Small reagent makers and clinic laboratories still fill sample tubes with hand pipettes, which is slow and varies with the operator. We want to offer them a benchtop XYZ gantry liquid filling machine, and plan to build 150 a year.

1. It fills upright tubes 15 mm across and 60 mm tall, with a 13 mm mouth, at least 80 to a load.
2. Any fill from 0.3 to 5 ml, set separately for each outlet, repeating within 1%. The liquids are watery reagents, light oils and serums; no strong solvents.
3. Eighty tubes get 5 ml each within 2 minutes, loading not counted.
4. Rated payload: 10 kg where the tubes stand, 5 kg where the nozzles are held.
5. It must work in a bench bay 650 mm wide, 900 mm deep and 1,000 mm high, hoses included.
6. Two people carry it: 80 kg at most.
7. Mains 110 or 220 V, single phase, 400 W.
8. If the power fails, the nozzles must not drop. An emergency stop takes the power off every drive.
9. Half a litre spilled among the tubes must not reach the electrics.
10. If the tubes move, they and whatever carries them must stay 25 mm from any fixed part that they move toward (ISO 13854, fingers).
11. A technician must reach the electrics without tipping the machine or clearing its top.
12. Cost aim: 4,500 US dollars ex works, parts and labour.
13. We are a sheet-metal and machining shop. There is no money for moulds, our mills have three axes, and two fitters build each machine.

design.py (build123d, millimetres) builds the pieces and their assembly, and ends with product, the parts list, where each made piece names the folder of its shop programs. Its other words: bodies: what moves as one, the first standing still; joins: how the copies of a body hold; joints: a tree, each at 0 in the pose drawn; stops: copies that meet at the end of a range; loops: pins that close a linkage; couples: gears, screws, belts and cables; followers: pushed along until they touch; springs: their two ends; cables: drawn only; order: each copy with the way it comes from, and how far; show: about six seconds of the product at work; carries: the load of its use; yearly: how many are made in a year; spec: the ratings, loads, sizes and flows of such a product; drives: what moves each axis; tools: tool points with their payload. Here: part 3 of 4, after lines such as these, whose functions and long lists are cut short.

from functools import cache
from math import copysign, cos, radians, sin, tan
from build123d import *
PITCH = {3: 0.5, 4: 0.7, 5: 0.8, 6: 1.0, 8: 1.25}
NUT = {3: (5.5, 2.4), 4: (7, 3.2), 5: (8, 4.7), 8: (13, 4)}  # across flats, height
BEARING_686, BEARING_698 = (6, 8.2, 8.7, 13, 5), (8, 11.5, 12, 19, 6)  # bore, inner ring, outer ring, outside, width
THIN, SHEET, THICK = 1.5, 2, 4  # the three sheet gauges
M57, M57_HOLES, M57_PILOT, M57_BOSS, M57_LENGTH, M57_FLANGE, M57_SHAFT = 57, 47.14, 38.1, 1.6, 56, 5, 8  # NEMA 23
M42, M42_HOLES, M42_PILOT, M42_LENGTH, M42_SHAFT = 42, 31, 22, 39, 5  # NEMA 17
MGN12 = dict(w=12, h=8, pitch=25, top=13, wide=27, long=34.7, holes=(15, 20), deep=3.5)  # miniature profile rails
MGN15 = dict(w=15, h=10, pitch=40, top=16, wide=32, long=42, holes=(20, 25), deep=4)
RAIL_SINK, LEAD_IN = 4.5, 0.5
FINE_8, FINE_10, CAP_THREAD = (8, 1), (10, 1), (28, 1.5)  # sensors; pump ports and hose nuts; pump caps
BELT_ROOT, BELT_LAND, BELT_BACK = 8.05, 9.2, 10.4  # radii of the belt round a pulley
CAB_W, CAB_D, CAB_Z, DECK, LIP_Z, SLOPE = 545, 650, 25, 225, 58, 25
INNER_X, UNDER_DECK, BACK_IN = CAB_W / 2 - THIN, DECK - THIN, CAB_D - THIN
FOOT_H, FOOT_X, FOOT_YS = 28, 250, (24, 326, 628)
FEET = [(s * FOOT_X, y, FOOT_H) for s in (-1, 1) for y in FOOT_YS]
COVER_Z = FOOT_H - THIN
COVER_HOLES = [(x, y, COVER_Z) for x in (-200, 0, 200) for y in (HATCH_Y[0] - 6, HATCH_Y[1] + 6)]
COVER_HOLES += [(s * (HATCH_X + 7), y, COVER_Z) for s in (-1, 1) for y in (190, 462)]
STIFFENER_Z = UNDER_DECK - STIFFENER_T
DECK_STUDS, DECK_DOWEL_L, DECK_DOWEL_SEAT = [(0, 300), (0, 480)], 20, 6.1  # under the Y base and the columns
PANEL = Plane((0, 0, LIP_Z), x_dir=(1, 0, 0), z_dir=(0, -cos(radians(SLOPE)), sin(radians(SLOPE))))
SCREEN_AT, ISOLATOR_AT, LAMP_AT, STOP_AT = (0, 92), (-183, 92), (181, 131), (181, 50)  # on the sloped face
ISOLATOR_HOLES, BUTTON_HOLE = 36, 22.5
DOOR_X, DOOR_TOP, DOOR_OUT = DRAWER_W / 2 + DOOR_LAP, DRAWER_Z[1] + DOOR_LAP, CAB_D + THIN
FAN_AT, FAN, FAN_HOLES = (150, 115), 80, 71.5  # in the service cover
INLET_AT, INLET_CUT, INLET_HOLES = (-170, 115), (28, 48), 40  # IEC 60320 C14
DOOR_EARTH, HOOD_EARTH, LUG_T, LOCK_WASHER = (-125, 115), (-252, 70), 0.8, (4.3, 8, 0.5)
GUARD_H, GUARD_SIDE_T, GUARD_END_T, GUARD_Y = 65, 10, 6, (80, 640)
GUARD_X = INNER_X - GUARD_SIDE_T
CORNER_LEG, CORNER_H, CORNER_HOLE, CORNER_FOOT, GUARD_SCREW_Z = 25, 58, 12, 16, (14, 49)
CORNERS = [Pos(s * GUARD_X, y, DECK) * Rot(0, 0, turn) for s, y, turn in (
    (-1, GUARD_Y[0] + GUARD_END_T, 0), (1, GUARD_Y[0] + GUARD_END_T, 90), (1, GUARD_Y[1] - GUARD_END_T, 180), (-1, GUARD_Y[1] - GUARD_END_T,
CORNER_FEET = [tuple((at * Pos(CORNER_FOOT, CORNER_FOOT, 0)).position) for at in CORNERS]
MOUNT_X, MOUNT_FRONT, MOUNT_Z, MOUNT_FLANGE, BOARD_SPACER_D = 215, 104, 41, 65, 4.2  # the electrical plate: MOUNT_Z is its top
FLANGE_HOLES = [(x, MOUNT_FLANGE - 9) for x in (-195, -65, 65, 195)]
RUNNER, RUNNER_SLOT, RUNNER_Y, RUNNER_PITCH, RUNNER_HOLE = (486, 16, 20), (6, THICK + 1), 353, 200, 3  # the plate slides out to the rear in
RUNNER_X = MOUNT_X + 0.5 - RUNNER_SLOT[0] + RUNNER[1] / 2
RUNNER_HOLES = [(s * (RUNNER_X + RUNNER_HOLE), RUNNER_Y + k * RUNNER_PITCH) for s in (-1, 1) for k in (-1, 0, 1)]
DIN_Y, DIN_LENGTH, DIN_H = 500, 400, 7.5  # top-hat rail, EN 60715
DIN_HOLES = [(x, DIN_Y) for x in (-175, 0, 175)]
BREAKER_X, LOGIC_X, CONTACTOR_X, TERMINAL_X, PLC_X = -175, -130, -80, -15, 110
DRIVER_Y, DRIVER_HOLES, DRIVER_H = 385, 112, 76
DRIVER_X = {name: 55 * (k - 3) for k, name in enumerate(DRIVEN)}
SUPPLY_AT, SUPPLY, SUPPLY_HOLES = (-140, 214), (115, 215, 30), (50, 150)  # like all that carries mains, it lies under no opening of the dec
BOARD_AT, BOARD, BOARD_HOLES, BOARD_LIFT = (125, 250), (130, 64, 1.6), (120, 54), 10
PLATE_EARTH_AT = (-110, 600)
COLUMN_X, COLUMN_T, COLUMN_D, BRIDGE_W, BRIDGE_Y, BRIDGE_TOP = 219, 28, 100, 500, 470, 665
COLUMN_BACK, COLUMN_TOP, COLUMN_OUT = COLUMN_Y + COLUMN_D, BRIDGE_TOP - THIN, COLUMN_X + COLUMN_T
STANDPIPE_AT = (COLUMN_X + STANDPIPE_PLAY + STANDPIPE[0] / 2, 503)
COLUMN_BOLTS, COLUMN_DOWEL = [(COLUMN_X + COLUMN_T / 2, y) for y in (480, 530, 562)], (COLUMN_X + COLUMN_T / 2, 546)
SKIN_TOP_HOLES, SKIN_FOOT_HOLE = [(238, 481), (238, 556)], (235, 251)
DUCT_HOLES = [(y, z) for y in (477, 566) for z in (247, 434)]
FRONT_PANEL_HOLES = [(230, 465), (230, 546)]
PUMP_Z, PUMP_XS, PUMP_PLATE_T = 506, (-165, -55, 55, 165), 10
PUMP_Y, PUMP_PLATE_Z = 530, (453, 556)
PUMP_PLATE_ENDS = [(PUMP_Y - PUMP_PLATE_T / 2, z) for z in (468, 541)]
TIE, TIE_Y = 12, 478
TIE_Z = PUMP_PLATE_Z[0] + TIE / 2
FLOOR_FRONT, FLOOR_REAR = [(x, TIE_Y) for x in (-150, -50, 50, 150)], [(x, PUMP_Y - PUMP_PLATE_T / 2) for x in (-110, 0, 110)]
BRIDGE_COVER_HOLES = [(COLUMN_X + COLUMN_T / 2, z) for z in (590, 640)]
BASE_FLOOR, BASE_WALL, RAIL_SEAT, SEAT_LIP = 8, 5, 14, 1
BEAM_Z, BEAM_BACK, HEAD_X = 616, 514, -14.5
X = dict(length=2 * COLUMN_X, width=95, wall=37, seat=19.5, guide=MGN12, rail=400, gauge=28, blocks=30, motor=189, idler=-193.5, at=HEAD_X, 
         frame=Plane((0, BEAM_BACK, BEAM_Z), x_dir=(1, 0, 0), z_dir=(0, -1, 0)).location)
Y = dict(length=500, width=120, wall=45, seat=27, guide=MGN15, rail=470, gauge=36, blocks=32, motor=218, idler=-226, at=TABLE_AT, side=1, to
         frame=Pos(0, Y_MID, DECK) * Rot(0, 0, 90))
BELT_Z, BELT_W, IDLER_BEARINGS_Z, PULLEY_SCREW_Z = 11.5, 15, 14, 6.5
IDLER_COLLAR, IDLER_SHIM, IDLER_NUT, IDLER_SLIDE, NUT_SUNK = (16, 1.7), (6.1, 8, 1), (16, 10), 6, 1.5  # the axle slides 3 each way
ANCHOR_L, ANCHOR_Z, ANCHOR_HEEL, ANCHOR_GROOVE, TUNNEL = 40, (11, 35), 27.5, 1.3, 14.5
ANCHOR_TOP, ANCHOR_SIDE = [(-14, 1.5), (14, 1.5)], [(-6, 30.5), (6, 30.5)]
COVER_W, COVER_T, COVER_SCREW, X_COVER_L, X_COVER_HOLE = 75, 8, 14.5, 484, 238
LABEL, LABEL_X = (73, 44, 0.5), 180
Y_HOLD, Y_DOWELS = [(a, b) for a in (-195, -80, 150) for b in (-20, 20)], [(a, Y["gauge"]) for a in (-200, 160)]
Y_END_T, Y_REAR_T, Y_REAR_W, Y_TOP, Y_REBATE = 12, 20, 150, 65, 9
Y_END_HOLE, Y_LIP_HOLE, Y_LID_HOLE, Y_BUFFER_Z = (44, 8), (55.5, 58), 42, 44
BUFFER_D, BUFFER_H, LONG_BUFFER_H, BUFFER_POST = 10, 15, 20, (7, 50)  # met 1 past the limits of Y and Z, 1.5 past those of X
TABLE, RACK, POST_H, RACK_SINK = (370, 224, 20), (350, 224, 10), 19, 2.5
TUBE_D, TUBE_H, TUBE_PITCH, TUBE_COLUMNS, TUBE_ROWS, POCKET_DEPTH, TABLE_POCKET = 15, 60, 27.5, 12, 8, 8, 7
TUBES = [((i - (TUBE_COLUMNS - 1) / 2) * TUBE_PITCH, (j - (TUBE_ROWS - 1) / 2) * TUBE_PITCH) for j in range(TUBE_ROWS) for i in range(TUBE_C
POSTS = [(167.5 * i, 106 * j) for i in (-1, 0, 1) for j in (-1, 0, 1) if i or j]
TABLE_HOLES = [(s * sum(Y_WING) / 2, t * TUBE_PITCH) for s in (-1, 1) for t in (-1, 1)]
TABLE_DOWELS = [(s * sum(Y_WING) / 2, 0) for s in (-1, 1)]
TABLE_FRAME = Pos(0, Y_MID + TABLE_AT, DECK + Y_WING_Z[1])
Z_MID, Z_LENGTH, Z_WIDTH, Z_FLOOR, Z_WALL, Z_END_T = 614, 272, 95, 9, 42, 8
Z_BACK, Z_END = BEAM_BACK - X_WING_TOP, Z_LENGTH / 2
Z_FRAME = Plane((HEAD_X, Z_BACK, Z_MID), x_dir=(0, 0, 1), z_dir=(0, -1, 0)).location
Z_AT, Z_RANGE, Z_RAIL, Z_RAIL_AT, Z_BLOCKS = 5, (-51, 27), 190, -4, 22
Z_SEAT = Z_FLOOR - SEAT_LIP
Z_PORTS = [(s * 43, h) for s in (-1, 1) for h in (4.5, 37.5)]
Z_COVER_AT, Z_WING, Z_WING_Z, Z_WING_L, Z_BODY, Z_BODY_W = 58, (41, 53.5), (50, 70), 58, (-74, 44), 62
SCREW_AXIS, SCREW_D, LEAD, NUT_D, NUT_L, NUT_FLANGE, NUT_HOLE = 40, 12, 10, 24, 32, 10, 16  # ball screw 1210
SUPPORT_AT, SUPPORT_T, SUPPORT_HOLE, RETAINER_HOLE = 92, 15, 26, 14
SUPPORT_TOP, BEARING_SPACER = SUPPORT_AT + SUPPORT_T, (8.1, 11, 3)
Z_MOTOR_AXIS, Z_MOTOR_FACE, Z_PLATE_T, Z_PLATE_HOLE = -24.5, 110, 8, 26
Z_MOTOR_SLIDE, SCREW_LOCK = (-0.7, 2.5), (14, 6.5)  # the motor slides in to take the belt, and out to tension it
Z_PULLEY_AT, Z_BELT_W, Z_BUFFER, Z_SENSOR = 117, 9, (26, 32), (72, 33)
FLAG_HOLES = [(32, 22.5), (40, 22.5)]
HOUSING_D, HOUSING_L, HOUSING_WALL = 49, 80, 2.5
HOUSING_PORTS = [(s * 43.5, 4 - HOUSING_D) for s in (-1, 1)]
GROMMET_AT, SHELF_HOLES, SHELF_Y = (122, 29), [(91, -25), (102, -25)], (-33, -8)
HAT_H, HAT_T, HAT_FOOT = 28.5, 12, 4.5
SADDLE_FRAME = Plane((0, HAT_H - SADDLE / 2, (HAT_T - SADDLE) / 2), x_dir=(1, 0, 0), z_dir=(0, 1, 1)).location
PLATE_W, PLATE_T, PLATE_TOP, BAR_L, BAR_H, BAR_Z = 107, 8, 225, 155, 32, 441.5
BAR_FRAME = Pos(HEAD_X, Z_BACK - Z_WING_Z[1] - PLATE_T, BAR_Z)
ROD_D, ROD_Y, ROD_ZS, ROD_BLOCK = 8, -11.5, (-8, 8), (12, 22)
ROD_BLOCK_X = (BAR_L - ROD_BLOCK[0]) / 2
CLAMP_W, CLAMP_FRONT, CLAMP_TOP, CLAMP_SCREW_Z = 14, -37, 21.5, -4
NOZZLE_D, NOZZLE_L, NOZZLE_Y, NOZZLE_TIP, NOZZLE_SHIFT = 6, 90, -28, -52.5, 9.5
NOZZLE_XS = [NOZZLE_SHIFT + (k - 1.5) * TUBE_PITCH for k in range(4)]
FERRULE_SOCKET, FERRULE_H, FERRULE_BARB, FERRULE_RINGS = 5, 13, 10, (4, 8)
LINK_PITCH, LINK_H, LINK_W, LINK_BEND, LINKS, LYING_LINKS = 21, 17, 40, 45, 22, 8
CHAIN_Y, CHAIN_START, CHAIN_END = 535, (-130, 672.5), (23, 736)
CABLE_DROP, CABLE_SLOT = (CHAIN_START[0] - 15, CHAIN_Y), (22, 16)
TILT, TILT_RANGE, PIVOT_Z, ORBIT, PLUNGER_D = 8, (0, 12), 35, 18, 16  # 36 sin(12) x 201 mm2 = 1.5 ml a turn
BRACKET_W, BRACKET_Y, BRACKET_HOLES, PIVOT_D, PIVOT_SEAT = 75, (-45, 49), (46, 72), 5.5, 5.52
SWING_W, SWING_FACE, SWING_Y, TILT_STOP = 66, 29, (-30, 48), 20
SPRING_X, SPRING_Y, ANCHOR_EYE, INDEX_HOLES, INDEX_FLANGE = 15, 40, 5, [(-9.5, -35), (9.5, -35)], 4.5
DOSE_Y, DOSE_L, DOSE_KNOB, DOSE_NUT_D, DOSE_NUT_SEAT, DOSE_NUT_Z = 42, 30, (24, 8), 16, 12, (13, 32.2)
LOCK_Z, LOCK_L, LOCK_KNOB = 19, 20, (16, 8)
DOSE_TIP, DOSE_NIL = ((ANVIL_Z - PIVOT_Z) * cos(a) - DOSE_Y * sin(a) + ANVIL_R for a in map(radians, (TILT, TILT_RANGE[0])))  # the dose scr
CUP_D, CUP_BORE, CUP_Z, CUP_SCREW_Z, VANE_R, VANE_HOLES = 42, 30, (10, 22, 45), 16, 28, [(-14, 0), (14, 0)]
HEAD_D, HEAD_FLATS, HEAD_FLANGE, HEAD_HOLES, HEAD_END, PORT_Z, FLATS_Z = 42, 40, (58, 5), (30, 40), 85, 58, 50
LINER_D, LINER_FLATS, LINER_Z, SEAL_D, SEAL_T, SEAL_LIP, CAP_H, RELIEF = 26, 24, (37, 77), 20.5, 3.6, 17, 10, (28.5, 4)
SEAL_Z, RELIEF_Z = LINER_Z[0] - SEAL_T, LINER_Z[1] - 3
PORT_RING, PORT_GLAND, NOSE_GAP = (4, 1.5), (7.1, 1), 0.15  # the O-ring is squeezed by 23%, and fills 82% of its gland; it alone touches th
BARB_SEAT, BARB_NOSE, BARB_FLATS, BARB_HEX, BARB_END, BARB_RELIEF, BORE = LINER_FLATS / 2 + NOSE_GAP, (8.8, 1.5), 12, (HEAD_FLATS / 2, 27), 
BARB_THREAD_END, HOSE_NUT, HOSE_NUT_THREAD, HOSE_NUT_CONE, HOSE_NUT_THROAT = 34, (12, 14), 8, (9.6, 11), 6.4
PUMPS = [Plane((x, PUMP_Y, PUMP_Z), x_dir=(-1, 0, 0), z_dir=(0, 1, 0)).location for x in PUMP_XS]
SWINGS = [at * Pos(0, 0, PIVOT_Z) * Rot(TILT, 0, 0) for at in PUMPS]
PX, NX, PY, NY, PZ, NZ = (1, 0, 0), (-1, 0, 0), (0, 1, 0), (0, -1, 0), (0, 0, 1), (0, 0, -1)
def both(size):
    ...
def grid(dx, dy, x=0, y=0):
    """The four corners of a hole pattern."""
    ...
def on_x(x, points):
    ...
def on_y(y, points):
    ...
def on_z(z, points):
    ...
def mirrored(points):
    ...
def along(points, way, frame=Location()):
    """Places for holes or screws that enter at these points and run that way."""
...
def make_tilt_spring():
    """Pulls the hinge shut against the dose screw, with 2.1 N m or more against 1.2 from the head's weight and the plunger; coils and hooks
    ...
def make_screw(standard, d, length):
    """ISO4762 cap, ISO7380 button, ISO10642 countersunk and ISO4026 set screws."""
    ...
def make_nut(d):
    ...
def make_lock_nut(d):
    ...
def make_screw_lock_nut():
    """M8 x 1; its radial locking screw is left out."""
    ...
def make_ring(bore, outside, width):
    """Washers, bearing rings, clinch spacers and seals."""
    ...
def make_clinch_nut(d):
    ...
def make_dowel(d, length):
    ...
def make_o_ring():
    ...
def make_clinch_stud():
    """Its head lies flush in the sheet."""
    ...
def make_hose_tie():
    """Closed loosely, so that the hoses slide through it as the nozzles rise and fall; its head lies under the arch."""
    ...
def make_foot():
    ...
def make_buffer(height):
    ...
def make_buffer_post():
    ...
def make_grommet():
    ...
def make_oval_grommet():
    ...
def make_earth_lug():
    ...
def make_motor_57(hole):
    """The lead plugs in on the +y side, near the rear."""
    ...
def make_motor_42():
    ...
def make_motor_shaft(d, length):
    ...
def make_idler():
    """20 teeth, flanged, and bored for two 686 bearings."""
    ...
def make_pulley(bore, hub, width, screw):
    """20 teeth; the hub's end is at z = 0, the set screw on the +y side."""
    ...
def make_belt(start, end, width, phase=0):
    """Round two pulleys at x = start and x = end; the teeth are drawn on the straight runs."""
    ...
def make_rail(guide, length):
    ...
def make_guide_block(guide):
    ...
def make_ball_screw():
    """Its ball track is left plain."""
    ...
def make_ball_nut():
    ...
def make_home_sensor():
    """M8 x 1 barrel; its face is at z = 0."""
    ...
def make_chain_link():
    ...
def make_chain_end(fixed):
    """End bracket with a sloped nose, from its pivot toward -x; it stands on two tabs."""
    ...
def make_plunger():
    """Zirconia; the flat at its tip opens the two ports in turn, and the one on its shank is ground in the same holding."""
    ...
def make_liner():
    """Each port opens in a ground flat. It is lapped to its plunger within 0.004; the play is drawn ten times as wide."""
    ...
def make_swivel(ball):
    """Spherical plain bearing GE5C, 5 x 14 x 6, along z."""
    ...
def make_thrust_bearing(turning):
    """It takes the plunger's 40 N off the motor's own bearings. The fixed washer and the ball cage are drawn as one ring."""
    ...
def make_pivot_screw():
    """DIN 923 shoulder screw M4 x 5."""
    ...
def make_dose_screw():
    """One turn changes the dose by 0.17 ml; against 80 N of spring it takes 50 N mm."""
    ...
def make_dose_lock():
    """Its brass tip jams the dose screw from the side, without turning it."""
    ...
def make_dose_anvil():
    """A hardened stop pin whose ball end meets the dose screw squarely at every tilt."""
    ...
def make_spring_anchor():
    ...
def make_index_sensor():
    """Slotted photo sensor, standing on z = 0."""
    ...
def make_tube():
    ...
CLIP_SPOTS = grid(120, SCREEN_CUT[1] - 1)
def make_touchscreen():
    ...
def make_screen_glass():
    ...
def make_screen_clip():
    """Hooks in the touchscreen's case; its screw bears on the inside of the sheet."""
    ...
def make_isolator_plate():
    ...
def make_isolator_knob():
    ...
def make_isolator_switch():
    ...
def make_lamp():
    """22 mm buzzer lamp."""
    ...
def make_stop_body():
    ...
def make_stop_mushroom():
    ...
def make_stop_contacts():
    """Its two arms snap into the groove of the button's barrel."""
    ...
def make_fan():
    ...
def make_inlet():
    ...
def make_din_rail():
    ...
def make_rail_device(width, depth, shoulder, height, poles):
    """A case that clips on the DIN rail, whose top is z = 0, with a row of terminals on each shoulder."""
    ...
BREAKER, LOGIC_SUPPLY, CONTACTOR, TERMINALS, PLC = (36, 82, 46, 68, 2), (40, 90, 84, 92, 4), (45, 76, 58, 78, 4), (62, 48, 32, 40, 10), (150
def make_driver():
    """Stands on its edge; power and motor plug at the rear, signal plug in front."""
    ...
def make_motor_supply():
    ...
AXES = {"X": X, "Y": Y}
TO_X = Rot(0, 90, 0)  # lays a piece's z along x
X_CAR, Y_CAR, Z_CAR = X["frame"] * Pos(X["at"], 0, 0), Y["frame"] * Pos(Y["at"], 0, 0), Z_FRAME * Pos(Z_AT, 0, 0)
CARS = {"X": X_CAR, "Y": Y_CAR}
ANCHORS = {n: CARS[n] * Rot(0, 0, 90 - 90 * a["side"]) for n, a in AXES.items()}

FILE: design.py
MOTORS = {"X": X["frame"] * Pos(X["motor"], 0, 0) * Rot(0, 0, 180), "Y": Y["frame"] * Pos(Y["motor"], 0, 0) * Rot(0, 0, 90)}
IDLERS = {n: a["frame"] * Pos(a["idler"], 0, 0) for n, a in AXES.items()}
PULLEY_Z = PULLEY_SCREW_Z - 3.5
Y_FRONT, Y_REAR = Y["frame"] * Rot(0, 0, 180) * Pos(Y["length"] / 2, 0, 0), Y["frame"] * Pos(Y["length"] / 2, 0, 0)
Z_SCREW = Z_FRAME * Pos(0, 0, SCREW_AXIS) * TO_X
Z_MOTOR = Z_FRAME * Pos(Z_MOTOR_FACE, 0, Z_MOTOR_AXIS) * TO_X
Z_PULLEYS = [Z_SCREW * Pos(0, 0, Z_PULLEY_AT), Z_MOTOR * Pos(0, 0, Z_PULLEY_AT - Z_MOTOR_FACE)]
Z_TOP, Z_BOTTOM = Z_FRAME * Pos(Z_END, 0, 0), Z_FRAME * Pos(-Z_END, 0, 0) * Rot(0, 0, 180)
NOZZLES = [BAR_FRAME * Pos(x, NOZZLE_Y, NOZZLE_TIP) for x in NOZZLE_XS]
BARBS = [at * Pos(0, 0, PORT_Z) * Rot(turn, 0, 0) for at in SWINGS for turn in (-90, 90)]  # outlet on top, inlet below
SCREEN, ISOLATOR, LAMP, STOP = (PANEL.location * Pos(*at) for at in (SCREEN_AT, ISOLATOR_AT, LAMP_AT, STOP_AT))
RAIL_TOP, BOARD_Z = MOUNT_Z + DIN_H, MOUNT_Z - THICK + BOARD_LIFT
WALL_EARTHS = [Plane((x, y, z), x_dir=way, z_dir=NY).location for (x, z), y, way in ((DOOR_EARTH, CAB_D, PZ), (HOOD_EARTH, BACK_IN, PX))]  # the mains' earth has a stud to itself
PLATE_EARTH = Pos(*PLATE_EARTH_AT, MOUNT_Z) * Rot(0, 0, 180)
HOSE_BRIDGE = Pos(HEAD_X, Z_BACK - Z_PORTS[1][1], Z_MID + Z_END + Z_END_T) * Plane.XZ.location
EARTHS = [*WALL_EARTHS, PLATE_EARTH]
IDLER_TOP = IDLER_BEARINGS_Z + 2 * BEARING_686[4]


def each(frames, points, way):
    return [at for frame in frames for at in along(points, way, frame)]


def chain_shape(shift):
    """Headings and pivots of the chain's links when the head has moved by shift."""
    start, turn = 12.6 + shift / (2 * LINK_PITCH), 174
    for _ in range(80):
        headings, pivots = [min(max((k + 0.5 - start) * LINK_BEND, 0), turn) for k in range(LINKS)], [CHAIN_START]
        for a in map(radians, headings):
            pivots.append((pivots[-1][0] + LINK_PITCH * cos(a), pivots[-1][1] + LINK_PITCH * sin(a)))
        start += (CHAIN_END[0] + shift - pivots[-1][0]) / (3 * LINK_PITCH)
        turn += (pivots[-1][1] - CHAIN_END[1]) / 4
    return headings, pivots


def chain_bends(shift):
    headings = chain_shape(shift)[0]
    return [b - a for a, b in zip([0, *headings], headings)]


CHAIN = [Pos(x, CHAIN_Y, z) * Rot(0, -a, 0) for a, (x, z) in zip(*chain_shape(0))]
CAP, BUTTON, FLAT, SET = "ISO4762", "ISO7380", "ISO10642", "ISO4026"
# Screws and set screws on the moving links, the pumps and the pulleys are set with threadlocker; those in acrylic are only snug.
SCREWS = {
    "Foot screw": (CAP, 6, 20, along(on_z(FOOT_H - 10, FEET), PZ)),
    "Bottom cover screw": (BUTTON, 4, 6, along(COVER_HOLES, PZ)),
    "Runner screw": (BUTTON, 4, 12, along(on_z(COVER_Z, RUNNER_HOLES), PZ)),
    "Service cover screw": (BUTTON, 4, 6, along(on_y(DOOR_OUT, DOOR_FIXINGS), NY)),
    "Electrical plate screw": (BUTTON, 4, 6, along(on_y(DOOR_OUT, FLANGE_HOLES), NY)),
    "DIN rail screw": (BUTTON, 4, 6, along(on_z(MOUNT_Z + 1, DIN_HOLES), NZ)),
    "Driver screw": (CAP, 4, 8, along(on_z(MOUNT_Z + 3, DRIVER_FIXINGS), NZ)),
    "Supply screw": (BUTTON, 4, 8, along(on_z(MOUNT_Z - THICK, grid(*SUPPLY_HOLES, *SUPPLY_AT)), PZ)),
    "Board screw": (BUTTON, 3, 6, along(on_z(BOARD_Z + BOARD[2], grid(*BOARD_HOLES, *BOARD_AT)), NZ)),
    "Plate earth screw": (BUTTON, 4, 6, [PLATE_EARTH * Pos(0, 0, LUG_T + LOCK_WASHER[2])]),
    "Earth stud": (BUTTON, 4, 8, each(WALL_EARTHS, [(0, 0, -THIN)], PZ)),
    "Fan screw": (BUTTON, 4, 30, along(on_y(DOOR_OUT, FAN_FIXINGS), NY)),
    "Inlet screw": (BUTTON, 3, 8, along(on_y(DOOR_OUT + 3, INLET_FIXINGS), NY)),
    "Isolator screw": (CAP, 4, 12, along(on_z(-THIN - 4, grid(ISOLATOR_HOLES, ISOLATOR_HOLES)), PZ, ISOLATOR)),
    "Corner screw": (BUTTON, 4, 8, along(on_z(DECK + SHEET, CORNER_FEET), NZ)),
    "End guard screw": (BUTTON, 5, 12, [at for y, way in zip(GUARD_Y, (PY, NY)) for at in along([(x, y, DECK + z) for x, z in END_STRIP_HOLES], way)]),
    "Side guard screw": (BUTTON, 5, 16, [at for s in (-1, 1) for at in along([(s * INNER_X, sum(GUARD_Y) / 2 + y, DECK + z) for y, z in SIDE_STRIP_HOLES], (-s, 0, 0))]),
    "Column bolt": (CAP, 6, 25, along(on_z(STIFFENER_Z, mirrored(COLUMN_BOLTS)), PZ)),
    **{name: (CAP, d, length, [at for s in (-1, 1) for at in along(on_x(s * (COLUMN_OUT - COLUMN_SINK), spots), (-s, 0, 0))])
       for name, d, length, spots in (("Beam bolt", 6, 30, BEAM_BOLTS), ("Pump plate bolt", 5, 30, PUMP_PLATE_ENDS), ("Tie screw", 4, 25, [(TIE_Y, TIE_Z)]))},
    "Skin top screw": (BUTTON, 3, 8, along(on_z(BRIDGE_TOP, mirrored(SKIN_TOP_HOLES)), NZ)),
    "Skin foot screw": (BUTTON, 4, 8, along(on_y(BRIDGE_Y, mirrored([SKIN_FOOT_HOLE])), PY)),

    "Duct screw": (CAP, 3, 6, [at for s in (-1, 1) for at in along(on_x(s * (COLUMN_X - THIN), DUCT_HOLES), (s, 0, 0))]),
    "Front panel screw": (BUTTON, 5, 12, along(on_y(BRIDGE_Y - SHEET, mirrored(FRONT_PANEL_HOLES)), PY)),
    "Floor screw": (CAP, 4, 10, along(on_z(PUMP_PLATE_Z[0] - SHEET, FLOOR_FRONT + FLOOR_REAR), PZ)),
    "Bridge cover screw": (BUTTON, 4, 10, along(on_y(COLUMN_BACK + THIN, mirrored(BRIDGE_COVER_HOLES)), NY)),
    "X cover screw": (BUTTON, 3, 16, along(on_y(BRIDGE_Y - COVER_T, mirrored(X_COVER_HOLES)), PY)),
    **{f"{n} {name}": screw for n, a, rail_length, block_length, grip in (("X", X, 10, 10, X_GRIP), ("Y", Y, 12, 16, Y_GRIP)) for name, screw in {
        "rail screw": (CAP, 3, rail_length, along(on_z(RAIL_SEAT + a["guide"]["h"] - RAIL_SINK, rail_holes(a["guide"], a["rail"], ys=both(2 * a["gauge"]))), NZ, a["frame"])),
        "block screw": (CAP, 3, block_length, along(on_z(carriage_seat(a) + grip, block_holes(a["guide"], block_places(a))), NZ, CARS[n])),
        "motor screw": (CAP, 5, 12, along(on_z(-M57_FLANGE, grid(M57_HOLES, M57_HOLES)), PZ, MOTORS[n])),
        "pulley screw": (SET, 4, 5, along([(0, M57_SHAFT / 2 + 4.5, PULLEY_SCREW_Z)], NY, MOTORS[n])),
        "idler screw": (CAP, 6, 35, [IDLERS[n] * Pos(0, 0, IDLER_TOP + IDLER_SHIM[2])]),
        "anchor screw": (CAP, 4, 10, along(on_z(ANCHOR_Z[1] + ANCHOR_GRIP, ANCHOR_TOP), NZ, ANCHORS[n])),
        "clamp screw": (BUTTON, 3, 8, along(on_y(BELT_BACK + SHEET, ANCHOR_SIDE), NY, ANCHORS[n])),
    }.items()},
    "Y base screw": (CAP, 5, 20, along(on_z(BASE_FLOOR, Y_HOLD), NZ, Y["frame"])),
    "Y front screw": (FLAT, 4, 20, along([(Y_END_T, y, Y_END_HOLE[1]) for y in both(2 * Y_END_HOLE[0])], NX, Y_FRONT)),
    "Y rear screw": (FLAT, 4, 30, along([(Y_REAR_T, y, Y_END_HOLE[1]) for y in both(2 * Y_END_HOLE[0])], NX, Y_REAR)),
    "Y lip screw": (FLAT, 3, 10, along([(Y_END_T, y, Y_LIP_HOLE[1]) for y in both(2 * Y_LIP_HOLE[0])], NX, Y_FRONT)),
    "Y cover screw": (BUTTON, 3, 10, along(on_z(Y_TOP, Y_LID_HOLES), NZ, Y["frame"])),
    "Table screw": (CAP, 5, 25, along(on_z(TABLE[2] - 6, TABLE_HOLES), NZ, TABLE_FRAME)),
    "Rack screw": (BUTTON, 4, 35, along(on_z(TABLE[2] + POST_H + RACK[2] - RACK_SINK, POSTS), NZ, TABLE_FRAME)),
    "Z base screw": (CAP, 4, 16, along(on_z(Z_FLOOR, Z_FIXINGS), NZ, Z_FRAME)),
    "Z rail screw": (CAP, 3, 12, along(on_z(Z_SEAT + MGN15["h"] - RAIL_SINK, rail_holes(MGN15, Z_RAIL, Z_RAIL_AT)), NZ, Z_FRAME)),
    "Z block screw": (CAP, 3, 25, along(on_z(Z_CARRIAGE_SEAT + Z_GRIP, Z_BLOCK_HOLES), NZ, Z_CAR)),
    "Ball nut screw": (BUTTON, 4, 16, along([(Z_BODY[0] - NUT_FLANGE, y, SCREW_AXIS) for y in both(2 * NUT_HOLE)], PX, Z_CAR)),
    "Flag screw": (BUTTON, 3, 6, along(on_z(Z_CARRIAGE_SEAT - THIN, FLAG_HOLES), PZ, Z_CAR)),
    "Support screw": (CAP, 4, 16, along(on_z(0, SUPPORT_FIXINGS), PZ, Z_FRAME)),
    "Retainer screw": (CAP, 3, 8, along([(SUPPORT_TOP + SHEET, y, SCREW_AXIS) for y in both(2 * RETAINER_HOLE)], NX, Z_FRAME)),
    "Z motor plate screw": (CAP, 4, 16, along(on_z(Z_FLOOR, Z_PLATE_FIXINGS), NZ, Z_FRAME)),
    "Z motor screw": (CAP, 3, 12, along(on_z(Z_PLATE_T, grid(M42_HOLES, M42_HOLES)), NZ, Z_MOTOR)),
    "Z pulley screw": (SET, 3, 5, each(Z_PULLEYS, [(0, M42_SHAFT / 2 + 4.5, 3.5)], NY)),
    "Z end screw": (BUTTON, 4, 16, along(on_x(Z_END_T, Z_PORTS[::2]), NX, Z_TOP) + along(on_x(Z_END_T, Z_PORTS), NX, Z_BOTTOM)),
    "Hose bridge screw": (BUTTON, 4, 20, along(on_x(Z_END_T + HAT_FOOT, Z_PORTS[1::2]), NX, Z_TOP)),
    "Housing screw": (FLAT, 3, 16, along(on_x(Z_END_T, HOUSING_PORTS), NX, Z_TOP)),
    "Lid screw": (BUTTON, 3, 8, along(on_x(Z_END - HOUSING_L - THIN, HOUSING_PORTS), PX, Z_FRAME)),
    "Shelf screw": (BUTTON, 4, 10, along(on_z(-HOUSING_D - SHEET, SHELF_HOLES), PZ, Z_FRAME)),
    "Z cover screw": (BUTTON, 3, 16, along(on_z(Z_COVER_AT + COVER_T, grid(Z_LENGTH + Z_END_T, 2 * COVER_SCREW)), NZ, Z_FRAME)),
    "Chain foot screw": (BUTTON, 3, 8, along(on_z(COLUMN_TOP + 2, CHAIN_FOOT_HOLES), NZ)),
    "Chain head screw": (BUTTON, 3, 8, along(on_x(SHELF_TOP + 2, CHAIN_HEAD_HOLES), NX, Z_FRAME)),
    "Front plate screw": (CAP, 4, 12, along(on_y(PLATE_SINK, PLATE_FIXINGS), PY, BAR_FRAME)),
    "Rod block screw": (CAP, 4, 16, along(mirrored([(ROD_BLOCK_X, PLATE_T, 0)]), NY, BAR_FRAME)),
    "Rod screw": (SET, 4, 6, along(mirrored([(ROD_BLOCK_X, ROD_Y - ROD_D / 2 - 6, z) for z in ROD_ZS]), PY, BAR_FRAME)),
    "Pitch screw": (SET, 4, 10, along([(x, ROD_Y, ROD_ZS[1] + ROD_D / 2 + 10) for x in NOZZLE_XS], NZ, BAR_FRAME)),
    "Nozzle screw": (SET, 4, 6, along([(x, NOZZLE_Y - NOZZLE_D / 2 - 6, CLAMP_SCREW_Z) for x in NOZZLE_XS], PY, BAR_FRAME)),
    "Pump screw": (CAP, 4, 14, each(PUMPS, on_z(-PUMP_PLATE_T, grid(*BRACKET_HOLES)), PZ)),
    "Pump motor screw": (BUTTON, 5, 10, each(PUMPS, on_z(THICK, grid(M57_HOLES, M57_HOLES)), NZ)),
    "Index sensor screw": (BUTTON, 3, 8, each(PUMPS, on_z(THICK + INDEX_FLANGE, INDEX_HOLES), NZ)),
    "Vane screw": (BUTTON, 3, 6, each(PUMPS, on_z(CUP_Z[0] - THIN, VANE_HOLES), PZ)),
    "Cup screw": (SET, 4, 16, each(PUMPS, [(0, M57_SHAFT / 2 + 15.5, CUP_SCREW_Z)], NY)),
    "Head screw": (CAP, 4, 10, each(SWINGS, on_z(SWING_FACE + HEAD_FLANGE[1], grid(*HEAD_HOLES)), NZ)),
}


def screws(name):
    standard, d, length, places = SCREWS[name]
    return copies(make_screw(standard, d, length), places)


def copies(piece, places):
    return [at * piece for at in places]


def bearing(sizes, outer):
    return make_ring(*sizes[2:]) if outer else make_ring(*sizes[:2], sizes[4])


IDLER_BEARINGS = [at * Pos(0, 0, IDLER_BEARINGS_Z + k * BEARING_686[4]) for at in IDLERS.values() for k in (0, 1)]
SCREW_BEARINGS = [Z_SCREW * Pos(0, 0, SUPPORT_TOP - k * BEARING_698[4]) for k in (2, 1)]
SENSORS = [a["frame"] * Pos(a["home"], 0, 0) for a in (X, Y)] + [Z_FRAME * Pos(*Z_SENSOR, 0)]
SENSOR_FACES = (ANCHOR_Z[0] - 1, ANCHOR_Z[0] - 1, Z_CARRIAGE_SEAT - THIN - 1)
BUFFER_POSTS = each([Y_FRONT, Y_REAR], [(0, 0, Y_BUFFER_Z)], PX)
LONG_BUFFERS = [at for s in (-1, 1) for at in along([(s * COLUMN_X, *X_BUFFER_AT)], (s, 0, 0))] + [at * Pos(0, 0, BUFFER_POST[1]) for at in BUFFER_POSTS]
Z_BUFFERS = along([(SUPPORT_AT, *Z_BUFFER)], PX, Z_FRAME) + along([(0, *Z_BUFFER)], PX, Z_BOTTOM)
CHAIN_NUTS = along(on_z(COLUMN_TOP - THIN, CHAIN_FOOT_HOLES), PZ) + along(on_x(SHELF_TOP - SHEET, CHAIN_HEAD_HOLES), PX, Z_FRAME)
GUARD_NUTS = each(CORNERS, [(CORNER_HOLE, SHEET, z) for z in GUARD_SCREW_Z], NY) + each(CORNERS, [(SHEET, CORNER_HOLE, z) for z in GUARD_SCREW_Z], NX)
DOSE_AXES = [at * Pos(0, DOSE_Y, 0) for at in SWINGS]
DOSE_LOCKS = each(DOSE_AXES, [(0, 3, LOCK_Z)], NY)
PIVOTS, TILT_STOPS = ([p for s in (-1, 1) for p in each(SWINGS, [(s * SWING_W / 2, y, 0)], (-s, 0, 0))] for y in (0, -TILT_STOP))
SWIVELS = [at * Pos(ORBIT, 0, PIVOT_Z) * TO_X for at in PUMPS]
SPRINGS = [at * Plane(SPRING_ENDS[0] + Vector(x, 0, 0), z_dir=SPRING_ENDS[1] - SPRING_ENDS[0]).location for at in PUMPS for x in both(2 * SPRING_X)]

if __name__ == "__main__":
    assembly = Compound(children=[
        Pos() * make_hood(),  # Hood-1
        *copies(make_side_panel(), [Plane.YZ.offset(x).location for x in (-CAB_W / 2, INNER_X)]),  # Side panel
        Pos(0, 0, FOOT_H) * make_bottom_frame(),  # Bottom frame-1
        Pos(0, 0, COVER_Z) * make_bottom_cover(),  # Bottom cover-1
        Pos(0, 0, STIFFENER_Z) * make_deck_stiffener(),  # Deck stiffener-1
        *copies(make_clinch_stud(), along(on_z(DECK, DECK_STUDS), PZ)),  # Deck stud
        *copies(make_lock_nut(5), along(on_z(STIFFENER_Z, DECK_STUDS), PZ)),  # Stiffener nut
        *copies(make_dowel(6, DECK_DOWEL_L), [Pos(*p, STIFFENER_Z) for p in DECK_DOWELS]),  # Deck dowel
        *copies(make_standpipe(), [Pos(*p, UNDER_DECK) for p in mirrored([STANDPIPE_AT])]),  # Standpipe
        *copies(make_foot(), [Pos(*p) for p in FEET]),  # Foot
        *copies(make_clinch_nut(6), [Pos(*p) for p in on_z(FOOT_H + THICK, FEET)]),  # Foot nut
        Pos() * make_service_cover(),  # Service cover-1
        *copies(make_clinch_nut(4), along(on_y(BACK_IN, DOOR_FIXINGS), PY)),  # Service cover nut
        *copies(make_clinch_nut(3), along(on_y(CAB_D, INLET_FIXINGS), PY)),  # Inlet nut
        *copies(make_guard_corner(), CORNERS),  # Guard corner
        *copies(make_clinch_nut(5), GUARD_NUTS),  # Guard nut
        *copies(make_clinch_nut(4), along(on_z(UNDER_DECK, CORNER_FEET), PZ)),  # Corner nut
        *copies(make_end_guard(), [Pos(0, y, DECK) * Plane.XZ.location for y in (GUARD_Y[0] + GUARD_END_T, GUARD_Y[1])]),  # End guard
        *copies(make_side_guard(), [Pos(x, sum(GUARD_Y) / 2, DECK) * Plane.YZ.location for x in (-INNER_X, GUARD_X)]),  # Side guard
        SCREEN * make_touchscreen(),  # Touchscreen-1
        SCREEN * make_screen_glass(),  # Screen glass-1
        *copies(make_screen_clip(), [SCREEN * Pos(x, y, 0) * Rot(0, 0, 180 * (y < 0)) for x, y in CLIP_SPOTS]),  # Screen clip
        ISOLATOR * make_isolator_plate(),  # Isolator plate-1
        ISOLATOR * make_isolator_knob(),  # Isolator knob-1
        ISOLATOR * Pos(0, 0, -THIN) * make_isolator_switch(),  # Isolator switch-1
        LAMP * make_lamp(),  # Buzzer lamp-1
        STOP * make_stop_body(),  # Stop button-1
        STOP * make_stop_mushroom(),  # Stop mushroom-1
        STOP * make_stop_contacts(),  # Stop contacts-1
        *copies(make_ring(22, 29, 6), [at * Pos(0, 0, -THIN - 6) for at in (LAMP, STOP)]),  # Panel nut
        Plane((FAN_AT[0], CAB_D, FAN_AT[1]), x_dir=PX, z_dir=NY).location * make_fan(),  # Fan-1
        *copies(make_nut(4), along(on_y(CAB_D - 25, FAN_FIXINGS), PY)),  # Fan nut
        Plane((INLET_AT[0], DOOR_OUT, INLET_AT[1]), x_dir=NX, z_dir=PY).location * make_inlet(),  # Mains inlet-1
        *copies(make_earth_lug(), EARTHS),  # Earth lug
        *copies(make_ring(*LOCK_WASHER), [at * Pos(0, 0, LUG_T) for at in EARTHS]),  # Earth washer
        *copies(make_nut(4), [at * Pos(0, 0, LUG_T + LOCK_WASHER[2]) for at in WALL_EARTHS]),  # Earth nut
        *copies(make_plate_runner(), [Pos(s * RUNNER_X, RUNNER_Y, FOOT_H + RUNNER[2] / 2) * Rot(0, 0, 90 * s) for s in (-1, 1)]),  # Plate runner
        Pos() * make_electrical_plate(),  # Electrical plate-1
        Pos(0, DIN_Y, MOUNT_Z) * make_din_rail(),  # DIN rail-1
        Pos(BREAKER_X, DIN_Y, RAIL_TOP) * make_rail_device(*BREAKER),  # Breaker-1
        Pos(LOGIC_X, DIN_Y, RAIL_TOP) * make_rail_device(*LOGIC_SUPPLY),  # Logic supply-1
        Pos(CONTACTOR_X, DIN_Y, RAIL_TOP) * make_rail_device(*CONTACTOR),  # Contactor-1
        Pos(TERMINAL_X, DIN_Y, RAIL_TOP) * make_rail_device(*TERMINALS),  # Terminal block-1
        Pos(PLC_X, DIN_Y, RAIL_TOP) * make_rail_device(*PLC),  # PLC-1
        *copies(make_driver(), [Pos(x, DRIVER_Y, MOUNT_Z) for x in DRIVER_X.values()]),  # Stepper driver
        Pos(*SUPPLY_AT, MOUNT_Z) * make_motor_supply(),  # Motor supply-1
        *copies(make_ring(3, BOARD_SPACER_D, BOARD_LIFT), [Pos(*p, MOUNT_Z - THICK) for p in grid(*BOARD_HOLES, *BOARD_AT)]),  # Board spacer
        Pos(*BOARD_AT, BOARD_Z) * make_interface_board(),  # Interface board-1
        Pos() * make_left_column(),  # Left column-1
        Pos() * make_right_column(),  # Right column-1
        Pos() * make_left_column_skin(),  # Left column skin-1
        Pos() * make_right_column_skin(),  # Right column skin-1
        *copies(make_duct_cover(), [Pos(x, 0, 0) for x in (-COLUMN_X, COLUMN_X - THIN)]),  # Duct cover
        Pos(0, BRIDGE_Y, 0) * make_front_panel(),  # Front panel-1
        Pos() * make_pump_plate(),  # Pump plate-1
        Pos(0, TIE_Y, TIE_Z) * make_floor_tie(),  # Floor tie-1
        Pos() * make_pump_floor(),  # Pump floor-1
        Pos() * make_bridge_cover(),  # Bridge cover-1
        Pos(*CABLE_DROP, COLUMN_TOP) * make_oval_grommet(),  # Oval grommet-1
        X["frame"] * make_x_beam(),  # X beam-1
        *copies(make_dowel(5, 16), [at for s in (-1, 1) for at in along(on_x(s * (COLUMN_X - 9), BEAM_DOWELS), (-s, 0, 0))]),  # Beam dowel
        X["frame"] * Pos(0, 0, BEAM_BACK - BRIDGE_Y) * make_x_cover(),  # X cover-1
        *copies(make_warning_plate(), [X["frame"] * Pos(x, 0, BEAM_BACK - BRIDGE_Y + COVER_T) for x in both(2 * LABEL_X)]),  # Warning plate
        *copies(make_rail(MGN12, X["rail"]), [X["frame"] * Pos(0, y, RAIL_SEAT) for y in both(2 * X["gauge"])]),  # X rail
        *copies(make_guide_block(MGN12), [X_CAR * Pos(*p, RAIL_SEAT) for p in block_places(X)]),  # X block
        X_CAR * make_x_carriage(),  # X carriage-1
        X["frame"] * Pos(0, 0, BELT_Z) * make_belt(X["idler"], X["motor"], BELT_W, X["at"]),  # X belt-1
        Y["frame"] * make_y_base(),  # Y base-1
        Y["frame"] * make_y_cover(),  # Y cover-1
        Y_FRONT * make_y_front_plate(),  # Y front plate-1
        Y_REAR * make_y_rear_block(),  # Y rear block-1
        *copies(make_rail(MGN15, Y["rail"]), [Y["frame"] * Pos(0, y, RAIL_SEAT) for y in both(2 * Y["gauge"])]),  # Y rail
        *copies(make_guide_block(MGN15), [Y_CAR * Pos(*p, RAIL_SEAT) for p in block_places(Y)]),  # Y block
        Y_CAR * make_y_carriage(),  # Y carriage-1
        Y["frame"] * Pos(0, 0, BELT_Z) * make_belt(Y["idler"], Y["motor"], BELT_W, Y["at"]),  # Y belt-1
        *copies(make_motor_57(5.2), MOTORS.values()),  # Axis motor
        *copies(make_motor_shaft(M57_SHAFT, 21), MOTORS.values()),  # Axis motor shaft
        *copies(make_pulley(M57_SHAFT, 18, BELT_W, 4), [at * Pos(0, 0, PULLEY_Z) for at in MOTORS.values()]),  # Drive pulley
        *copies(make_idler(), IDLERS.values()),  # Idler
        *copies(make_idler_spacer(), [at * Pos(0, 0, BASE_FLOOR) for at in IDLERS.values()]),  # Idler spacer
        *copies(bearing(BEARING_686, False), IDLER_BEARINGS),  # Idler bearing inner ring
        *copies(bearing(BEARING_686, True), IDLER_BEARINGS),  # Idler bearing outer ring
        *copies(make_ring(*IDLER_SHIM), [at * Pos(0, 0, IDLER_TOP) for at in IDLERS.values()]),  # Idler shim
        *copies(make_idler_nut(), [at * Pos(0, 0, NUT_SUNK) for at in IDLERS.values()]),  # Idler nut
        *copies(make_belt_anchor(), ANCHORS.values()),  # Belt anchor
        *copies(make_belt_clamp(), ANCHORS.values()),  # Belt clamp
        *copies(make_home_sensor(), [at * Pos(0, 0, z) for at, z in zip(SENSORS, SENSOR_FACES)]),  # Home sensor
        *copies(make_nut(8), [at * Pos(0, 0, -NUT[8][1]) * Rot(0, 0, 90) for at in SENSORS]),  # Sensor nut
        *copies(make_buffer(BUFFER_H), Z_BUFFERS),  # Buffer
        *copies(make_buffer(LONG_BUFFER_H), LONG_BUFFERS),  # Long buffer
        *copies(make_buffer_post(), BUFFER_POSTS),  # Buffer post
        TABLE_FRAME * make_table(),  # Table-1
        *copies(make_dowel(6, 16), [TABLE_FRAME * Pos(*p, -9) for p in TABLE_DOWELS]),  # Table dowel
        *copies(make_rack_post(), [TABLE_FRAME * Pos(*p, TABLE[2]) for p in POSTS]),  # Rack post
        TABLE_FRAME * Pos(0, 0, TABLE[2] + POST_H) * make_rack_plate(),  # Rack plate-1
        *copies(make_tube(), [TABLE_FRAME * Pos(*p, TABLE[2] - POCKET_DEPTH) for p in TUBES]),  # Sample tube
        Z_FRAME * make_z_base(),  # Z base-1
        Z_FRAME * Pos(0, 0, Z_COVER_AT) * make_z_cover(),  # Z cover-1
        Z_TOP * make_z_top_cap(),  # Z top cap-1
        Z_BOTTOM * make_z_bottom_plate(),  # Z bottom plate-1
        HOSE_BRIDGE * make_hose_bridge(),  # Hose bridge-1
        HOSE_BRIDGE * SADDLE_FRAME * make_hose_tie(),  # Hose tie-1
        Z_FRAME * Pos(Z_RAIL_AT, 0, Z_SEAT) * make_rail(MGN15, Z_RAIL),  # Z rail-1
        *copies(make_guide_block(MGN15), [Z_CAR * Pos(x, 0, Z_SEAT) for x in both(2 * Z_BLOCKS)]),  # Z block
        Z_CAR * make_z_carriage(),  # Z carriage-1
        Z_CAR * Pos(0, 0, Z_CARRIAGE_SEAT) * make_z_flag(),  # Z flag-1
        Z_SCREW * make_ball_screw(),  # Ball screw-1
        Z_SCREW * Pos(0, 0, Z_AT + Z_BODY[0]) * make_ball_nut(),  # Ball nut-1
        Z_FRAME * Pos(SUPPORT_AT, 0, 0) * make_screw_support(),  # Screw support-1
        *copies(bearing(BEARING_698, False), SCREW_BEARINGS),  # Screw bearing inner ring
        *copies(bearing(BEARING_698, True), SCREW_BEARINGS),  # Screw bearing outer ring
        Z_FRAME * Pos(SUPPORT_TOP, 0, 0) * make_bearing_retainer(),  # Bearing retainer-1
        Z_SCREW * Pos(0, 0, SUPPORT_TOP) * make_bearing_spacer(),  # Bearing spacer-1
        Z_SCREW * Pos(0, 0, SUPPORT_TOP + BEARING_SPACER[2]) * make_screw_lock_nut(),  # Lock nut-1
        Z_FRAME * Pos(Z_MOTOR_FACE, 0, 0) * make_z_motor_plate(),  # Z motor plate-1
        Z_MOTOR * make_motor_42(),  # Z motor-1
        Z_MOTOR * make_motor_shaft(M42_SHAFT, 24),  # Z motor shaft-1
        *copies(make_pulley(M42_SHAFT, 16, Z_BELT_W, 3), Z_PULLEYS),  # Z pulley
        Z_PULLEYS[0] * Pos(0, 0, 8.5) * make_belt(0, SCREW_AXIS - Z_MOTOR_AXIS, Z_BELT_W),  # Z belt-1
        Z_FRAME * make_motor_housing(),  # Motor housing-1
        Z_FRAME * Pos(Z_END - HOUSING_L, 0, 0) * make_housing_lid(),  # Housing lid-1
        Z_FRAME * Pos(*GROMMET_AT, -HOUSING_D) * make_grommet(),  # Grommet-1
        Z_FRAME * make_chain_shelf(),  # Chain shelf-1
        *copies(make_lock_nut(4), along(on_z(HOUSING_WALL - HOUSING_D, SHELF_HOLES), NZ, Z_FRAME)),  # Shelf nut
        *copies(make_lock_nut(3), CHAIN_NUTS),  # Chain nut
        Pos(CHAIN_START[0], CHAIN_Y, CHAIN_START[1]) * make_chain_end(True),  # Chain foot-1

        *copies(make_chain_link(), CHAIN),  # Chain link
        Pos(CHAIN_END[0], CHAIN_Y, CHAIN_END[1]) * make_chain_end(False),  # Chain head-1
        BAR_FRAME * make_front_plate(),  # Front plate-1
        *copies(make_rod_block(), [BAR_FRAME * Pos(x, 0, 0) for x in both(2 * ROD_BLOCK_X)]),  # Rod block
        *copies(make_nozzle_rod(), [BAR_FRAME * Pos(-BAR_L / 2, ROD_Y, z) * TO_X for z in ROD_ZS]),  # Nozzle rod
        *copies(make_nozzle_clamp(), [BAR_FRAME * Pos(x, 0, 0) for x in NOZZLE_XS]),  # Nozzle clamp
        *copies(make_nozzle(), NOZZLES),  # Nozzle
        *copies(make_hose_ferrule(), [at * Pos(0, 0, NOZZLE_L - FERRULE_SOCKET) for at in NOZZLES]),  # Hose ferrule
        *copies(make_pump_bracket(), PUMPS),  # Pump bracket
        *copies(make_motor_57(5), PUMPS),  # Pump motor
        *copies(make_motor_shaft(M57_SHAFT, 21), PUMPS),  # Pump motor shaft
        *copies(make_index_sensor(), [at * Pos(0, 0, THICK) for at in PUMPS]),  # Index sensor
        *copies(make_thrust_bearing(False), [at * Pos(0, 0, M57_BOSS) for at in PUMPS]),  # Thrust bearing seat
        *copies(make_thrust_bearing(True), [at * Pos(0, 0, M57_BOSS) for at in PUMPS]),  # Thrust bearing race
        *copies(make_drive_cup(), PUMPS),  # Drive cup
        *copies(make_index_vane(), [at * Pos(0, 0, CUP_Z[0]) for at in PUMPS]),  # Index vane
        *copies(make_swivel(False), SWIVELS),  # Swivel race
        *copies(make_swivel(True), SWIVELS),  # Swivel ball
        *copies(make_plunger_sleeve(), SWINGS),  # Plunger sleeve
        *copies(make_drive_pin(), [at * TO_X for at in SWINGS]),  # Drive pin
        *copies(make_plunger(), SWINGS),  # Plunger
        *copies(make_swing_bracket(), SWINGS),  # Swing bracket
        *copies(make_pivot_screw(), PIVOTS),  # Pivot screw
        *copies(make_pivot_screw(), TILT_STOPS),  # Tilt stop
        *copies(make_plunger_guide(), SWINGS),  # Plunger guide
        *copies(make_pump_head(), SWINGS),  # Pump head
        *copies(make_ring(PLUNGER_D, SEAL_D, SEAL_T), [at * Pos(0, 0, SEAL_Z) for at in SWINGS]),  # Lip seal
        *copies(make_liner(), SWINGS),  # Liner
        *copies(make_head_cap(), [at * Pos(0, 0, LINER_Z[1]) for at in SWINGS]),  # Head cap
        *copies(make_o_ring(), [at * Pos(0, 0, BARB_SEAT + (PORT_GLAND[1] - NOSE_GAP) / 2) for at in BARBS]),  # Port O-ring
        *copies(make_hose_barb(), BARBS),  # Hose barb
        *copies(make_hose_nut(), [at * Pos(0, 0, BARB_HEX[1]) for at in BARBS]),  # Hose nut
        *copies(make_dose_anvil(), [at * Pos(0, DOSE_Y, THICK) for at in PUMPS]),  # Dose anvil
        *copies(make_dose_screw(), [at * Pos(0, 0, DOSE_TIP) for at in DOSE_AXES]),  # Dose screw
        *copies(make_dose_nut(), DOSE_AXES),  # Dose nut
        *copies(make_dose_lock(), DOSE_LOCKS),  # Dose lock
        *copies(make_spring_anchor(), each(PUMPS, mirrored([(SPRING_X, SPRING_Y, THICK)]), NZ) + each(SWINGS, mirrored([(SPRING_X, SPRING_Y, SWING_FACE - THICK)]), PZ)),  # Spring anchor
        *copies(make_tilt_spring(), SPRINGS),  # Tilt spring
        *screws("Foot screw"),  # Foot screw
        *screws("Bottom cover screw"),  # Bottom cover screw
        *screws("Runner screw"),  # Runner screw
        *screws("Service cover screw"),  # Service cover screw
        *screws("Electrical plate screw"),  # Electrical plate screw
        *screws("DIN rail screw"),  # DIN rail screw
        *screws("Driver screw"),  # Driver screw
        *screws("Supply screw"),  # Supply screw
        *screws("Board screw"),  # Board screw
        *screws("Plate earth screw"),  # Plate earth screw
        *screws("Earth stud"),  # Earth stud
        *screws("Fan screw"),  # Fan screw
        *screws("Inlet screw"),  # Inlet screw
        *screws("Isolator screw"),  # Isolator screw
        *screws("Corner screw"),  # Corner screw
        *screws("End guard screw"),  # End guard screw
        *screws("Side guard screw"),  # Side guard screw
        *screws("Column bolt"),  # Column bolt
        *screws("Beam bolt"),  # Beam bolt
        *screws("Pump plate bolt"),  # Pump plate bolt
        *screws("Tie screw"),  # Tie screw
        *screws("Skin top screw"),  # Skin top screw
        *screws("Skin foot screw"),  # Skin foot screw
        *screws("Duct screw"),  # Duct screw
        *screws("Front panel screw"),  # Front panel screw
        *screws("Floor screw"),  # Floor screw
        *screws("Bridge cover screw"),  # Bridge cover screw
        *screws("X cover screw"),  # X cover screw
        *screws("X rail screw"),  # X rail screw
        *screws("X block screw"),  # X block screw
        *screws("X motor screw"),  # X motor screw
        *screws("X pulley screw"),  # X pulley screw
        *screws("X idler screw"),  # X idler screw
        *screws("X anchor screw"),  # X anchor screw
        *screws("X clamp screw"),  # X clamp screw
        *screws("Y rail screw"),  # Y rail screw
        *screws("Y block screw"),  # Y block screw
        *screws("Y motor screw"),  # Y motor screw
        *screws("Y pulley screw"),  # Y pulley screw
        *screws("Y idler screw"),  # Y idler screw
        *screws("Y anchor screw"),  # Y anchor screw
        *screws("Y clamp screw"),  # Y clamp screw
        *screws("Y base screw"),  # Y base screw
        *screws("Y front screw"),  # Y front screw
        *screws("Y rear screw"),  # Y rear screw
        *screws("Y lip screw"),  # Y lip screw
        *screws("Y cover screw"),  # Y cover screw
        *screws("Table screw"),  # Table screw
        *screws("Rack screw"),  # Rack screw
        *screws("Z base screw"),  # Z base screw
        *screws("Z rail screw"),  # Z rail screw
        *screws("Z block screw"),  # Z block screw
        *screws("Ball nut screw"),  # Ball nut screw
        *screws("Flag screw"),  # Flag screw
        *screws("Support screw"),  # Support screw
        *screws("Retainer screw"),  # Retainer screw
        *screws("Z motor plate screw"),  # Z motor plate screw
        *screws("Z motor screw"),  # Z motor screw
        *screws("Z pulley screw"),  # Z pulley screw
        *screws("Z end screw"),  # Z end screw
        *screws("Hose bridge screw"),  # Hose bridge screw
        *screws("Housing screw"),  # Housing screw
        *screws("Lid screw"),  # Lid screw
        *screws("Shelf screw"),  # Shelf screw
        *screws("Z cover screw"),  # Z cover screw
        *screws("Chain foot screw"),  # Chain foot screw
        *screws("Chain head screw"),  # Chain head screw
        *screws("Front plate screw"),  # Front plate screw
        *screws("Rod block screw"),  # Rod block screw
        *screws("Rod screw"),  # Rod screw
        *screws("Pitch screw"),  # Pitch screw
        *screws("Nozzle screw"),  # Nozzle screw
        *screws("Pump screw"),  # Pump screw
        *screws("Pump motor screw"),  # Pump motor screw
        *screws("Index sensor screw"),  # Index sensor screw
        *screws("Vane screw"),  # Vane screw
        *screws("Cup screw"),  # Cup screw
        *screws("Head screw"),  # Head screw
    ])


# ================================================================ the product
ALU, PROFILE, INOX, INOX_TURNED, WETTED = "aluminium 6061-T6", "aluminium 6063-T6", "stainless steel 304", "stainless steel 303", "stainless steel 316"
SATIN, BRUSHED, BLACK = "#e6e7e8 anodised aluminium", "stainless steel", "#29292c anodised aluminium"
MADE = {
    (INOX, BRUSHED): ["Hood", "Side panel", "Bottom frame", "Bottom cover", "Service cover", "Guard corner", "Left column skin", "Right column skin", "Duct cover", "Front panel", "Pump floor",
                      "Bridge cover", "Belt clamp", "Bearing retainer", "Housing lid", "Chain shelf", "Pump bracket", "Swing bracket", "Index vane", "Standpipe"],
    (ALU, SATIN): ["Left column", "Right column", "Pump plate", "Floor tie", "X carriage", "Y carriage", "Y front plate", "Y rear block", "Table", "Z top cap",
                   "Z bottom plate", "Hose bridge", "Z carriage", "Screw support", "Z motor plate", "Front plate", "Drive cup"],
    (PROFILE, SATIN): ["X beam", "X cover", "Y base", "Y cover", "Z base", "Z cover", "Motor housing"],
    (ALU, BLACK): ["Rod block", "Nozzle clamp"],
    (ALU, "aluminium"): ["Deck stiffener"],
    ("aluminium 5052-H32", "#e3d3a4 paint"): ["Warning plate"],
    (INOX_TURNED, BRUSHED): ["Idler spacer", "Rack post", "Bearing spacer", "Nozzle rod", "Plunger sleeve"],
    (WETTED, BRUSHED): ["Nozzle", "Hose ferrule", "Pump head", "Head cap", "Hose barb", "Hose nut"],
    (INOX, "steel"): ["Tilt spring"],
    ("stainless steel 420", "steel"): ["Drive pin"],
    ("phosphor bronze", "bronze"): ["Dose nut"],
    ("acetal (POM)", "white plastic"): ["Plunger guide", "Plate runner"],
    ("mild steel S235", "zinc steel"): ["Belt anchor", "Idler nut"],
    ("galvanised steel DX51D", "zinc steel"): ["Z flag"],
    ("aluminium 5052-H32", "aluminium"): ["Electrical plate"],
    ("acrylic", "clear"): ["End guard", "Side guard", "Rack plate"],
    ("FR4", "green"): ["Interface board"],
}


def thread(d, start, end, male=False, pitch=None):
    return {"male": male, "d": d, "pitch": pitch or PITCH[d], "from": start, "to": end}


def tapped(d, points, z0, z1):
    return [thread(d, (*p, z0), (*p, z1)) for p in points]


def bought(name, material, finish, grams=None, threads=None, **words):
    return {"bought": name, "material": material, "finish": finish, **({"grams": grams} if grams else {}), **({"threads": threads} if threads else {}), **words}


THREADS = {  # those between two made pieces
    "Pump head": [thread(CAP_THREAD[0], (0, 0, HEAD_END), (0, 0, RELIEF_Z + RELIEF[1]), pitch=CAP_THREAD[1]),
                  *[thread(10, (0, s * HEAD_FLATS / 2, PORT_Z), (0, s * LINER_D / 2, PORT_Z), pitch=1) for s in (-1, 1)]],
    "Head cap": [thread(CAP_THREAD[0], (0, 0, 0), (0, 0, CAP_H), True, CAP_THREAD[1])],
    "Hose barb": [thread(10, (0, 0, BARB_SEAT + BARB_NOSE[1]), (0, 0, BARB_HEX[0] - BARB_RELIEF[1]), True, 1), thread(10, (0, 0, BARB_THREAD_END), (0, 0, BARB_HEX[1] + BARB_RELIEF[1]), True, 1)],
    "Hose nut": [thread(10, (0, 0, 0), (0, 0, HOSE_NUT_THREAD), pitch=1)],
}
STEPPER_57, STEPPER_42 = "stepper motor 57 x 56, 1.2 N m, 3 A", "stepper motor 42 x 39, 0.42 N m, 1.7 A, with flat 24 V power-off brake of 0.32 N m"
BALL_SCREW, CERAMIC, SWIVEL, CABLE_CHAIN = "ball screw 1210 with flanged nut", "matched zirconia plunger and liner, 16 mm", "spherical plain bearing GE5C", "cable chain 14 x 32, R28"
TOUCHSCREEN, ISOLATOR_SWITCH, STOP_BUTTON = "7-inch touchscreen 24 V 5 W", "rotary isolator switch, two poles, 250 V 20 A", "22 mm emergency stop button, 2 NC, 24 V 3 A"
BOUGHT = {
    "Foot": bought("rubber foot 34 x 28 with steel washer", "rubber", "black rubber", 25),
    "Deck stud": {"bought": "STUD M5x20", "finish": BRUSHED}, "Stiffener nut": {"bought": "ISO7040 M5"}, "Earth nut": {"bought": "ISO4032 M4"}, "Fan nut": {"bought": "ISO4032 M4"},
    "Sensor nut": {"bought": "ISO4035 M8x1"}, "Shelf nut": {"bought": "ISO10511 M4"}, "Chain nut": {"bought": "ISO10511 M3"},
    "Lock nut": bought("bearing lock nut M8 x 1 with locking screw", "steel", "blackened steel", None, [thread(8, (0, 0, 0), (0, 0, SCREW_LOCK[1]), pitch=1)]),
    "Idler shim": bought("bearing spacer ring 6 x 8 x 1", "steel", "steel"),
    "Beam dowel": {"bought": "ISO2338 5x16"}, "Table dowel": {"bought": "ISO2338 6x16"}, "Deck dowel": {"bought": "ISO2338 6x20"},
    **{f"{name} nut": {"bought": f"CLINCH M{d}", "finish": BRUSHED} for name, d in (("Inlet", 3), ("Service cover", 4), ("Corner", 4), ("Guard", 5), ("Foot", 6))},  # the hardened kind, for stainless sheet
    "Board spacer": {"bought": "STANDOFF M3x10"}, "Port O-ring": {"bought": "ORING 4x1.5", "material": "rubber FKM"},
    **{f"{name} bearing {ring} ring": {"bought": f"BEARING {size}"} for name, size in (("Idler", 686), ("Screw", 698)) for ring in ("inner", "outer")},
    "Touchscreen": bought(TOUCHSCREEN, "ABS", "#3b404b plastic", 480), "Screen glass": bought(TOUCHSCREEN, "glass", "#4d5a6b plastic", 30),
    "Screen clip": bought("touchscreen mounting clip with jack screw", "steel", "zinc steel", 5),
    "Isolator plate": bought(ISOLATOR_SWITCH, "PA6", "#f6c436 plastic", 30, tapped(4, grid(ISOLATOR_HOLES, ISOLATOR_HOLES), 0, 7)),
    "Isolator knob": bought(ISOLATOR_SWITCH, "PA6", "#dc1f26 plastic", 15),
    "Isolator switch": bought("isolator contact block, two poles, 250 V 20 A", "PA6", "black plastic", 90),
    "Buzzer lamp": bought("22 mm buzzer lamp, red, 24 V 0.5 W", "PC", "#7d1020 plastic", 20, [thread(22, (0, 0, 0), (0, 0, -14), True, 1)]),
    "Stop button": bought(STOP_BUTTON, "zinc", "chrome", 35, [thread(22, (0, 0, 0), (0, 0, -23), True, 1)]),
    "Stop mushroom": bought(STOP_BUTTON, "PA6", "#ee4f50 plastic", 12),
    "Stop contacts": bought("contact block of the stop button, 2 NC, 24 V 3 A", "PA6", "dark grey plastic", 25),
    "Panel nut": bought("panel nut M22 x 1", "PA6", "black plastic", 2, [thread(22, (0, 0, 0), (0, 0, 6), pitch=1)]),
    "Fan": bought("fan 80 x 25, 24 V 2 W", "PBT-GF30", "black plastic", 80),
    "Mains inlet": bought("IEC C14 mains inlet with filter and 6.3 A fuse, 250 V", "PA6", "black plastic", 110),
    "Earth lug": bought("ring terminal M4 for the earth wire", "copper", "tin", 1),
    "Earth washer": bought("toothed lock washer DIN 6798 A, M4", "steel", "zinc steel"),
    "DIN rail": bought("DIN rail 35 x 7.5", "steel", "zinc steel", 130),
    "Breaker": bought("residual-current circuit breaker C6, 30 mA, two poles, 250 V", "PA6", "white plastic", 210),
    "Logic supply": bought("power supply 100-240 V to 24 V 60 W", "PC", "#3d6fb4 plastic", 330),
    "Contactor": bought("contactor 20 A, 24 V coil with diode", "PA6", "light grey plastic", 340),
    "Terminal block": bought("terminal block, ten ways, 20 A", "PA6", "grey plastic", 110),
    "PLC": bought("PLC with seven pulse outputs, 24 V 8 W", "ABS", "#d8d8d0 plastic", 520),
    "Stepper driver": bought("microstepping driver 20-50 V 4.2 A", "aluminium", "black paint", 230),
    "Motor supply": bought("power supply 110/220 V to 48 V 350 W", "aluminium", "aluminium", 760, tapped(4, grid(*SUPPLY_HOLES), 0, 5)),
    "X rail": bought("profile rail MGN12 x 400", "steel", "steel", 260), "Y rail": bought("profile rail MGN15 x 470", "steel", "steel", 500),
    "Z rail": bought("profile rail MGN15 x 190", "steel", "steel", 200),
    **{f"{n} block": bought(f"recirculating ball guide block MGN{g['w']}C", "steel", "steel", grams, tapped(3, grid(*g["holes"]), g["top"], g["top"] - g["deep"]))
       for n, g, grams in (("X", MGN12, 34), ("Y", MGN15, 59), ("Z", MGN15, 59))},
    "X belt": bought("timing belt HTD 825-3M-15", "rubber", "#1f5148 rubber"), "Y belt": bought("timing belt HTD 948-3M-15", "rubber", "#1f5148 rubber"),
    "Z belt": bought("timing belt HTD 189-3M-9", "rubber", "black rubber"),
    "Drive pulley": bought("timing pulley 3M, 20 teeth, 15 wide", "aluminium", "aluminium", None, [thread(4, (0, 9, 3.5), (0, 4, 3.5))]),
    "Idler": bought("toothed idler pulley 3M, 20 teeth, 15 wide, bore 13", "aluminium", "aluminium"),
    "Z pulley": bought("timing pulley 3M, 20 teeth, 9 wide", "aluminium", "aluminium", None, [thread(3, (0, 8, 3.5), (0, 2.5, 3.5))]),
    "Axis motor": bought(STEPPER_57, "steel", "black paint", 710), "Axis motor shaft": bought(STEPPER_57, "steel", "steel"),
    "Pump motor": bought(STEPPER_57 + ", tapped flange", "steel", "black paint", 710, tapped(5, grid(M57_HOLES, M57_HOLES), 0, -M57_FLANGE)),
    "Pump motor shaft": bought(STEPPER_57 + ", tapped flange", "steel", "steel"),
    "Z motor": bought(STEPPER_42, "steel", "black paint", 380, tapped(3, grid(M42_HOLES, M42_HOLES), 0, -4.8)), "Z motor shaft": bought(STEPPER_42, "steel", "steel"),
    "Ball screw": bought(BALL_SCREW, "steel", "steel", None, [thread(8, (0, 0, SUPPORT_TOP + 1), (0, 0, Z_PULLEY_AT - 1), True, 1)]), "Ball nut": bought(BALL_SCREW, "steel", "steel"),
